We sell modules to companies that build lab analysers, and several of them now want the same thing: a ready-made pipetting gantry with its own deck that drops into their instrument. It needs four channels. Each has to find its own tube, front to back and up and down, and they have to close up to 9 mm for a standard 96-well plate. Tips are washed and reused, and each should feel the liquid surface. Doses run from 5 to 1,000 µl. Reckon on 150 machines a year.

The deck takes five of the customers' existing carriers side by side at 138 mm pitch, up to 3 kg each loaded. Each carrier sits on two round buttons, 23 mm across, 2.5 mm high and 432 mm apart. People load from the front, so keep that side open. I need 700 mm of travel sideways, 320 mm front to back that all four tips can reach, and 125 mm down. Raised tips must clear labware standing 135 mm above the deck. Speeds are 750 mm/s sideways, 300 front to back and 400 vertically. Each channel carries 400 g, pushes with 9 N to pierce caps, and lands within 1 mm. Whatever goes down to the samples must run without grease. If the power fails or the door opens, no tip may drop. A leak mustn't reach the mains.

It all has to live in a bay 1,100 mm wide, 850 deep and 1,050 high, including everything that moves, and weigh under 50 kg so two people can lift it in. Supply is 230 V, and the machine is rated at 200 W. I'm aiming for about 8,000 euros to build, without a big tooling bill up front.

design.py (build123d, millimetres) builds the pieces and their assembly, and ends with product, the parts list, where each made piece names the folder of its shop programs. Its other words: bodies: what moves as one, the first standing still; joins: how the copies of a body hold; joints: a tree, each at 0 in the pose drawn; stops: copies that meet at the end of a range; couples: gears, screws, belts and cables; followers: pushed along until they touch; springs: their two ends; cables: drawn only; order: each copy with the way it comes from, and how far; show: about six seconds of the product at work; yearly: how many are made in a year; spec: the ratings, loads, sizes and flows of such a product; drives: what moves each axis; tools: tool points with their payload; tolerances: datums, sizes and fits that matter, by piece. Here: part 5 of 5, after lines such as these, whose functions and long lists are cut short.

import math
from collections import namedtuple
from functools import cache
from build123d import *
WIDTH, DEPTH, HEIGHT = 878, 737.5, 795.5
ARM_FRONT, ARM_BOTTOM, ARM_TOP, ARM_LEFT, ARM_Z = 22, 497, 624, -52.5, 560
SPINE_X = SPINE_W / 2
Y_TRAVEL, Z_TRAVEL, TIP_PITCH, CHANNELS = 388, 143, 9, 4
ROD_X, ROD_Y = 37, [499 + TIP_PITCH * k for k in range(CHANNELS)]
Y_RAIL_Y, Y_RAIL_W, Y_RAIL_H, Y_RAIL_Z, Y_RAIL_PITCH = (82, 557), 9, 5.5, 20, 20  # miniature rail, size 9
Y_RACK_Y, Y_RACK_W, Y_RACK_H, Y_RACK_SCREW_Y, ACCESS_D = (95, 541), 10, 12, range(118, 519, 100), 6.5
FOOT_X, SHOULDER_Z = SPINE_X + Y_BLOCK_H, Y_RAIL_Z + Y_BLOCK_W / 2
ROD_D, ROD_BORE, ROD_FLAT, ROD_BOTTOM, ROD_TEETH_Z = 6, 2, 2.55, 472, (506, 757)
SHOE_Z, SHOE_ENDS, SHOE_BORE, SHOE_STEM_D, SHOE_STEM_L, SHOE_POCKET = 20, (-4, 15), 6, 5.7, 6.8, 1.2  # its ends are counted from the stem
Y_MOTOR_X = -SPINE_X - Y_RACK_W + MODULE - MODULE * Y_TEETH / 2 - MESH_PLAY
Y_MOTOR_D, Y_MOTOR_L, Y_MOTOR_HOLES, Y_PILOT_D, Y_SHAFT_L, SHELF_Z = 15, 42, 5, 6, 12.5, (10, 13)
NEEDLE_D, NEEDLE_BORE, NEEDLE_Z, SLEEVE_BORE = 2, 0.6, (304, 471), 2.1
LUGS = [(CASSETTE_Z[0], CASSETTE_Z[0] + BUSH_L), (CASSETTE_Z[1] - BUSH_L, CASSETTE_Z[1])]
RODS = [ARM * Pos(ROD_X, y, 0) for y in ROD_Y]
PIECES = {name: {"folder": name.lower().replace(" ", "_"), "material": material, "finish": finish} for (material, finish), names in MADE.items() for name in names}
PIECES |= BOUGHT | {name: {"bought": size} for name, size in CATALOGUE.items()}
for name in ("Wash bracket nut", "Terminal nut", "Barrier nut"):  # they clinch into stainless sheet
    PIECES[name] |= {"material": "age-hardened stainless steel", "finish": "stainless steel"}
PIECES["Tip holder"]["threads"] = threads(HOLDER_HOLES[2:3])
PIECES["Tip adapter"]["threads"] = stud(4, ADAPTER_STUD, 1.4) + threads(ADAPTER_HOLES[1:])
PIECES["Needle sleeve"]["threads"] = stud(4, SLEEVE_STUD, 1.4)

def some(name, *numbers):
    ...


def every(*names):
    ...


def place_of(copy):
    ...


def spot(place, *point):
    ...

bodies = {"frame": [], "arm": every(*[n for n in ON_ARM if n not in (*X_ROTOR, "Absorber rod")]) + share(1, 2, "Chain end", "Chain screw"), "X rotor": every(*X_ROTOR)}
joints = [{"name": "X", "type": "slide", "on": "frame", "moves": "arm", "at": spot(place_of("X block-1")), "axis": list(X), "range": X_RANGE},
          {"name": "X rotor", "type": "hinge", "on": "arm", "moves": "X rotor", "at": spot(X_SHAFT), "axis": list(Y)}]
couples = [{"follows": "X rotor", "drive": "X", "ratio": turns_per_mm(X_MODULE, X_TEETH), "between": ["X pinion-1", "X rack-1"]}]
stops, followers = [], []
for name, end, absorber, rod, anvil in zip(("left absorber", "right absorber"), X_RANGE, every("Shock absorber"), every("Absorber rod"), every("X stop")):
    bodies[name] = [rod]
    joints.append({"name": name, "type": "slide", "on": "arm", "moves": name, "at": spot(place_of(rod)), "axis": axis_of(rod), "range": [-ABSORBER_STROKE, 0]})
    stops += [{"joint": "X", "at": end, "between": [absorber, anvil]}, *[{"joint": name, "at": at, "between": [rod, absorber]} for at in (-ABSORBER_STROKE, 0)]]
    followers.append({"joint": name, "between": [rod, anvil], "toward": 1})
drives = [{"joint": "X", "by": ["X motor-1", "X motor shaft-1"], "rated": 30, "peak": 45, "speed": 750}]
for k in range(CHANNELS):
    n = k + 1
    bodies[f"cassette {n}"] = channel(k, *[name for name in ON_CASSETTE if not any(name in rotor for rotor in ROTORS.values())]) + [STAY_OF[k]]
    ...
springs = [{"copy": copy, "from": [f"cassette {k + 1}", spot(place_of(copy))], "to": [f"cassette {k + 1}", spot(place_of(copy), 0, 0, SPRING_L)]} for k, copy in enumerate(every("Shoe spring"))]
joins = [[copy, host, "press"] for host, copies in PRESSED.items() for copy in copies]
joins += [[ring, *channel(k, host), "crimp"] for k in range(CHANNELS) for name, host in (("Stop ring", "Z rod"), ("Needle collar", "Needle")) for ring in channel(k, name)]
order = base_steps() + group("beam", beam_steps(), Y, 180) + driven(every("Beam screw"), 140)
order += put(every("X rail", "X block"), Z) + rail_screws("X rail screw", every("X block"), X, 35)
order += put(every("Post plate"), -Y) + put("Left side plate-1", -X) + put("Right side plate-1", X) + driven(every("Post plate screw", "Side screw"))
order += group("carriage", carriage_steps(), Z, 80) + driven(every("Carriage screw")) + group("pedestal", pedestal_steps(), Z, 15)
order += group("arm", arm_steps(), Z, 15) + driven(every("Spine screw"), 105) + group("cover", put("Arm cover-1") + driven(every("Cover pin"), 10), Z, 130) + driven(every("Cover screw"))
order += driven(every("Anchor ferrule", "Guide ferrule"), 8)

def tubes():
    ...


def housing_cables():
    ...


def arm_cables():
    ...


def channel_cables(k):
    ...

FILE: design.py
# Supply rails
#   Mains 100 to 240 V, 480 VA: inlet with switch and fuse in the live core; brown, blue and earth leads to the supply and the earth stud,
#   and from there to the pumps' wall and the deck. A black lead ties 0 V to that stud, so that the level sensors measure against the deck.
#   +24V, 8.4 A: from the supply by two leads to the interface board, behind a 6.3 A fuse. It feeds the logic there, and through
#   self-resetting fuses the arm's logic (0.5 A) and the fan and door circuit (0.3 A).
#   +VMOT, 24 V, 5 A: through relay K1 and then a soft-start switch, each of which the door switch or stop button opens. The controller
#   reads the rail between and behind them, and won't start if either has stuck. Self-resetting fuses guard each channel and each group of pumps.
#   +3V3, 0.6 A: an LMR16006 converter behind a series diode on the interface board, the arm board and each channel board, which also feeds its tip.
# Loads and sensors
#   X stepper, 1.7 A: two DRV8870 (3.6 A) on the arm board, motor lead. Its encoder, the X light barrier and both Y home sensors: inputs there, a lead each.
#   Y motors 0.35 A and Z motors 0.7 A at peak: a DRV8231A (3.7 A) each on the channel board; a lead and a plug for each winding and each encoder.
#   Each encoder has channels 1 and 2 of a timer of its own, and each bridge input a timer's output.
#   Z brakes, 0.05 A: a low-side switch on the channel board, brake lead. They are fed from +VMOT, so they close whenever that rail is cut.
#   Z finds home with its lower stop ring against the bush, at low current; Y1 and Y2 with their cassettes' bare faces against Y3 and Y4.
#   Level sensors: an FDC1004 on the level board reads the needle's capacitance to earth; 4-core high-flex tip cable, sense wire to a spring contact on the needle.
#   Channel boards: +VMOT, +24V and CAN by a 15-way rolling flex, 8 x 0.2 on a radius of 9 or 16.5, from the flex board, which the link (6 A) joins to the arm board.
#   The flex's pin order reads the same from either side.
#   Arm board: +24V, +VMOT and CAN by the arm cable in the energy chain.
#   Piston pumps, 0.35 A: own drivers, on +VMOT and CAN, a lead each. Diaphragm pumps, 0.25 A, and fan, 0.05 A: low-side switches on the interface board,
#   whose MOSFETs are specified at 2.5 V on the gate. X and Y have no brakes. The host's USB and the door switch plug into the left end of the housing.
cables = tubes() + housing_cables() + arm_cables() + [cable for k in range(CHANNELS) for cable in channel_cables(k)]

each_axis = lambda axis, values: {f"{axis}{k + 1}": value for k, value in enumerate(values)}
spread = lambda y, pitch: each_axis("Y", [y + (pitch - TIP_PITCH) * k for k in range(CHANNELS)])
MANIFOLD_WAYS = [*zip(every("Hose barb"), some("Tube barb", 1, 3, 5)), some("Tube barb", 7, 9), some("Tube barb", 10, 12)]
DIP, LIFT = {"move": each_axis("Z", [-Z_TRAVEL] * CHANNELS), "seconds": 0.6}, {"move": each_axis("Z", [0] * CHANNELS), "seconds": 0.6}

product = {
    "name": "Liquid handling gantry robot with four pipetting channels",
    "yearly": 150,
    "pieces": PIECES, "bodies": bodies, "joins": joins, "joints": joints, "couples": couples, "followers": followers, "stops": stops, "springs": springs, "drives": drives,
    "tools": [{"on": f"Needle-{k + 1}", "at": spot(RODS[k], 0, 0, NEEDLE_Z[0]), "payload_kg": 0.4} for k in range(CHANNELS)],
    "cables": cables, "order": order,
    "show": [{"move": {"X": -340, **spread(-360, 60)}, "seconds": 1.5}, DIP, LIFT, {"move": {"X": 230, **spread(-170, TIP_PITCH)}, "seconds": 1.4}, DIP, LIFT,
             {"move": {"X": 0, **spread(0, TIP_PITCH)}, "seconds": 1}],
    "tolerances": {"Cassette": {"general": "ISO 2768-mK", "datums": [[FOOT_X, 0, Y_RAIL_Z], [FOOT_X - 5, 0, SHOULDER_Z]],
                                "features": [{"at": [ROD_X, 0, sum(lug) / 2], "size": "H7", "position": 0.05} for lug in LUGS] + [{"at": [Y_MOTOR_X, 0, sum(SHELF_Z) / 2], "size": "H7", "position": 0.05},
                                                                                                                         {"at": [FOOT_X + 1, 0, SHOE_Z], "position": 0.1}]},
                   "Z rod": {"features": [{"at": [0, ROD_D / 2, ROD_TEETH_Z[1] + 20], "size": "h6"}]},
                   "Y rack": {"datums": [[0, 300, 0]], "features": [{"at": [-Y_RACK_W, Y_RACK_Y[0] + 0.5, 0], "place": 0.04}]},
                   "Spine": {"datums": [[-SPINE_X, 300, ARM_Z + 10]], "features": [{"at": [SPINE_X, 300, ARM_Z + 10], "place": 0.05}]}},
    "spec": {"size": [WIDTH, DEPTH, HEIGHT], "grams": 41700, "volts": 230, "watts": 200,
             "flows": [{"of": "water", "bar": 2, "in": spot(RODS[0], 0, 0, NEEDLE_Z[1] - 1), "out": spot(RODS[0], 0, 0, NEEDLE_Z[0] + 1), "bore": 0.5},
                       *[{"of": "water", "bar": 2, "in": spot(place_of(inlet), 0, 0, 6), "out": spot(place_of(outlet), 0, 0, 6), "bore": 1.2} for inlet, outlet in MANIFOLD_WAYS]]},
}
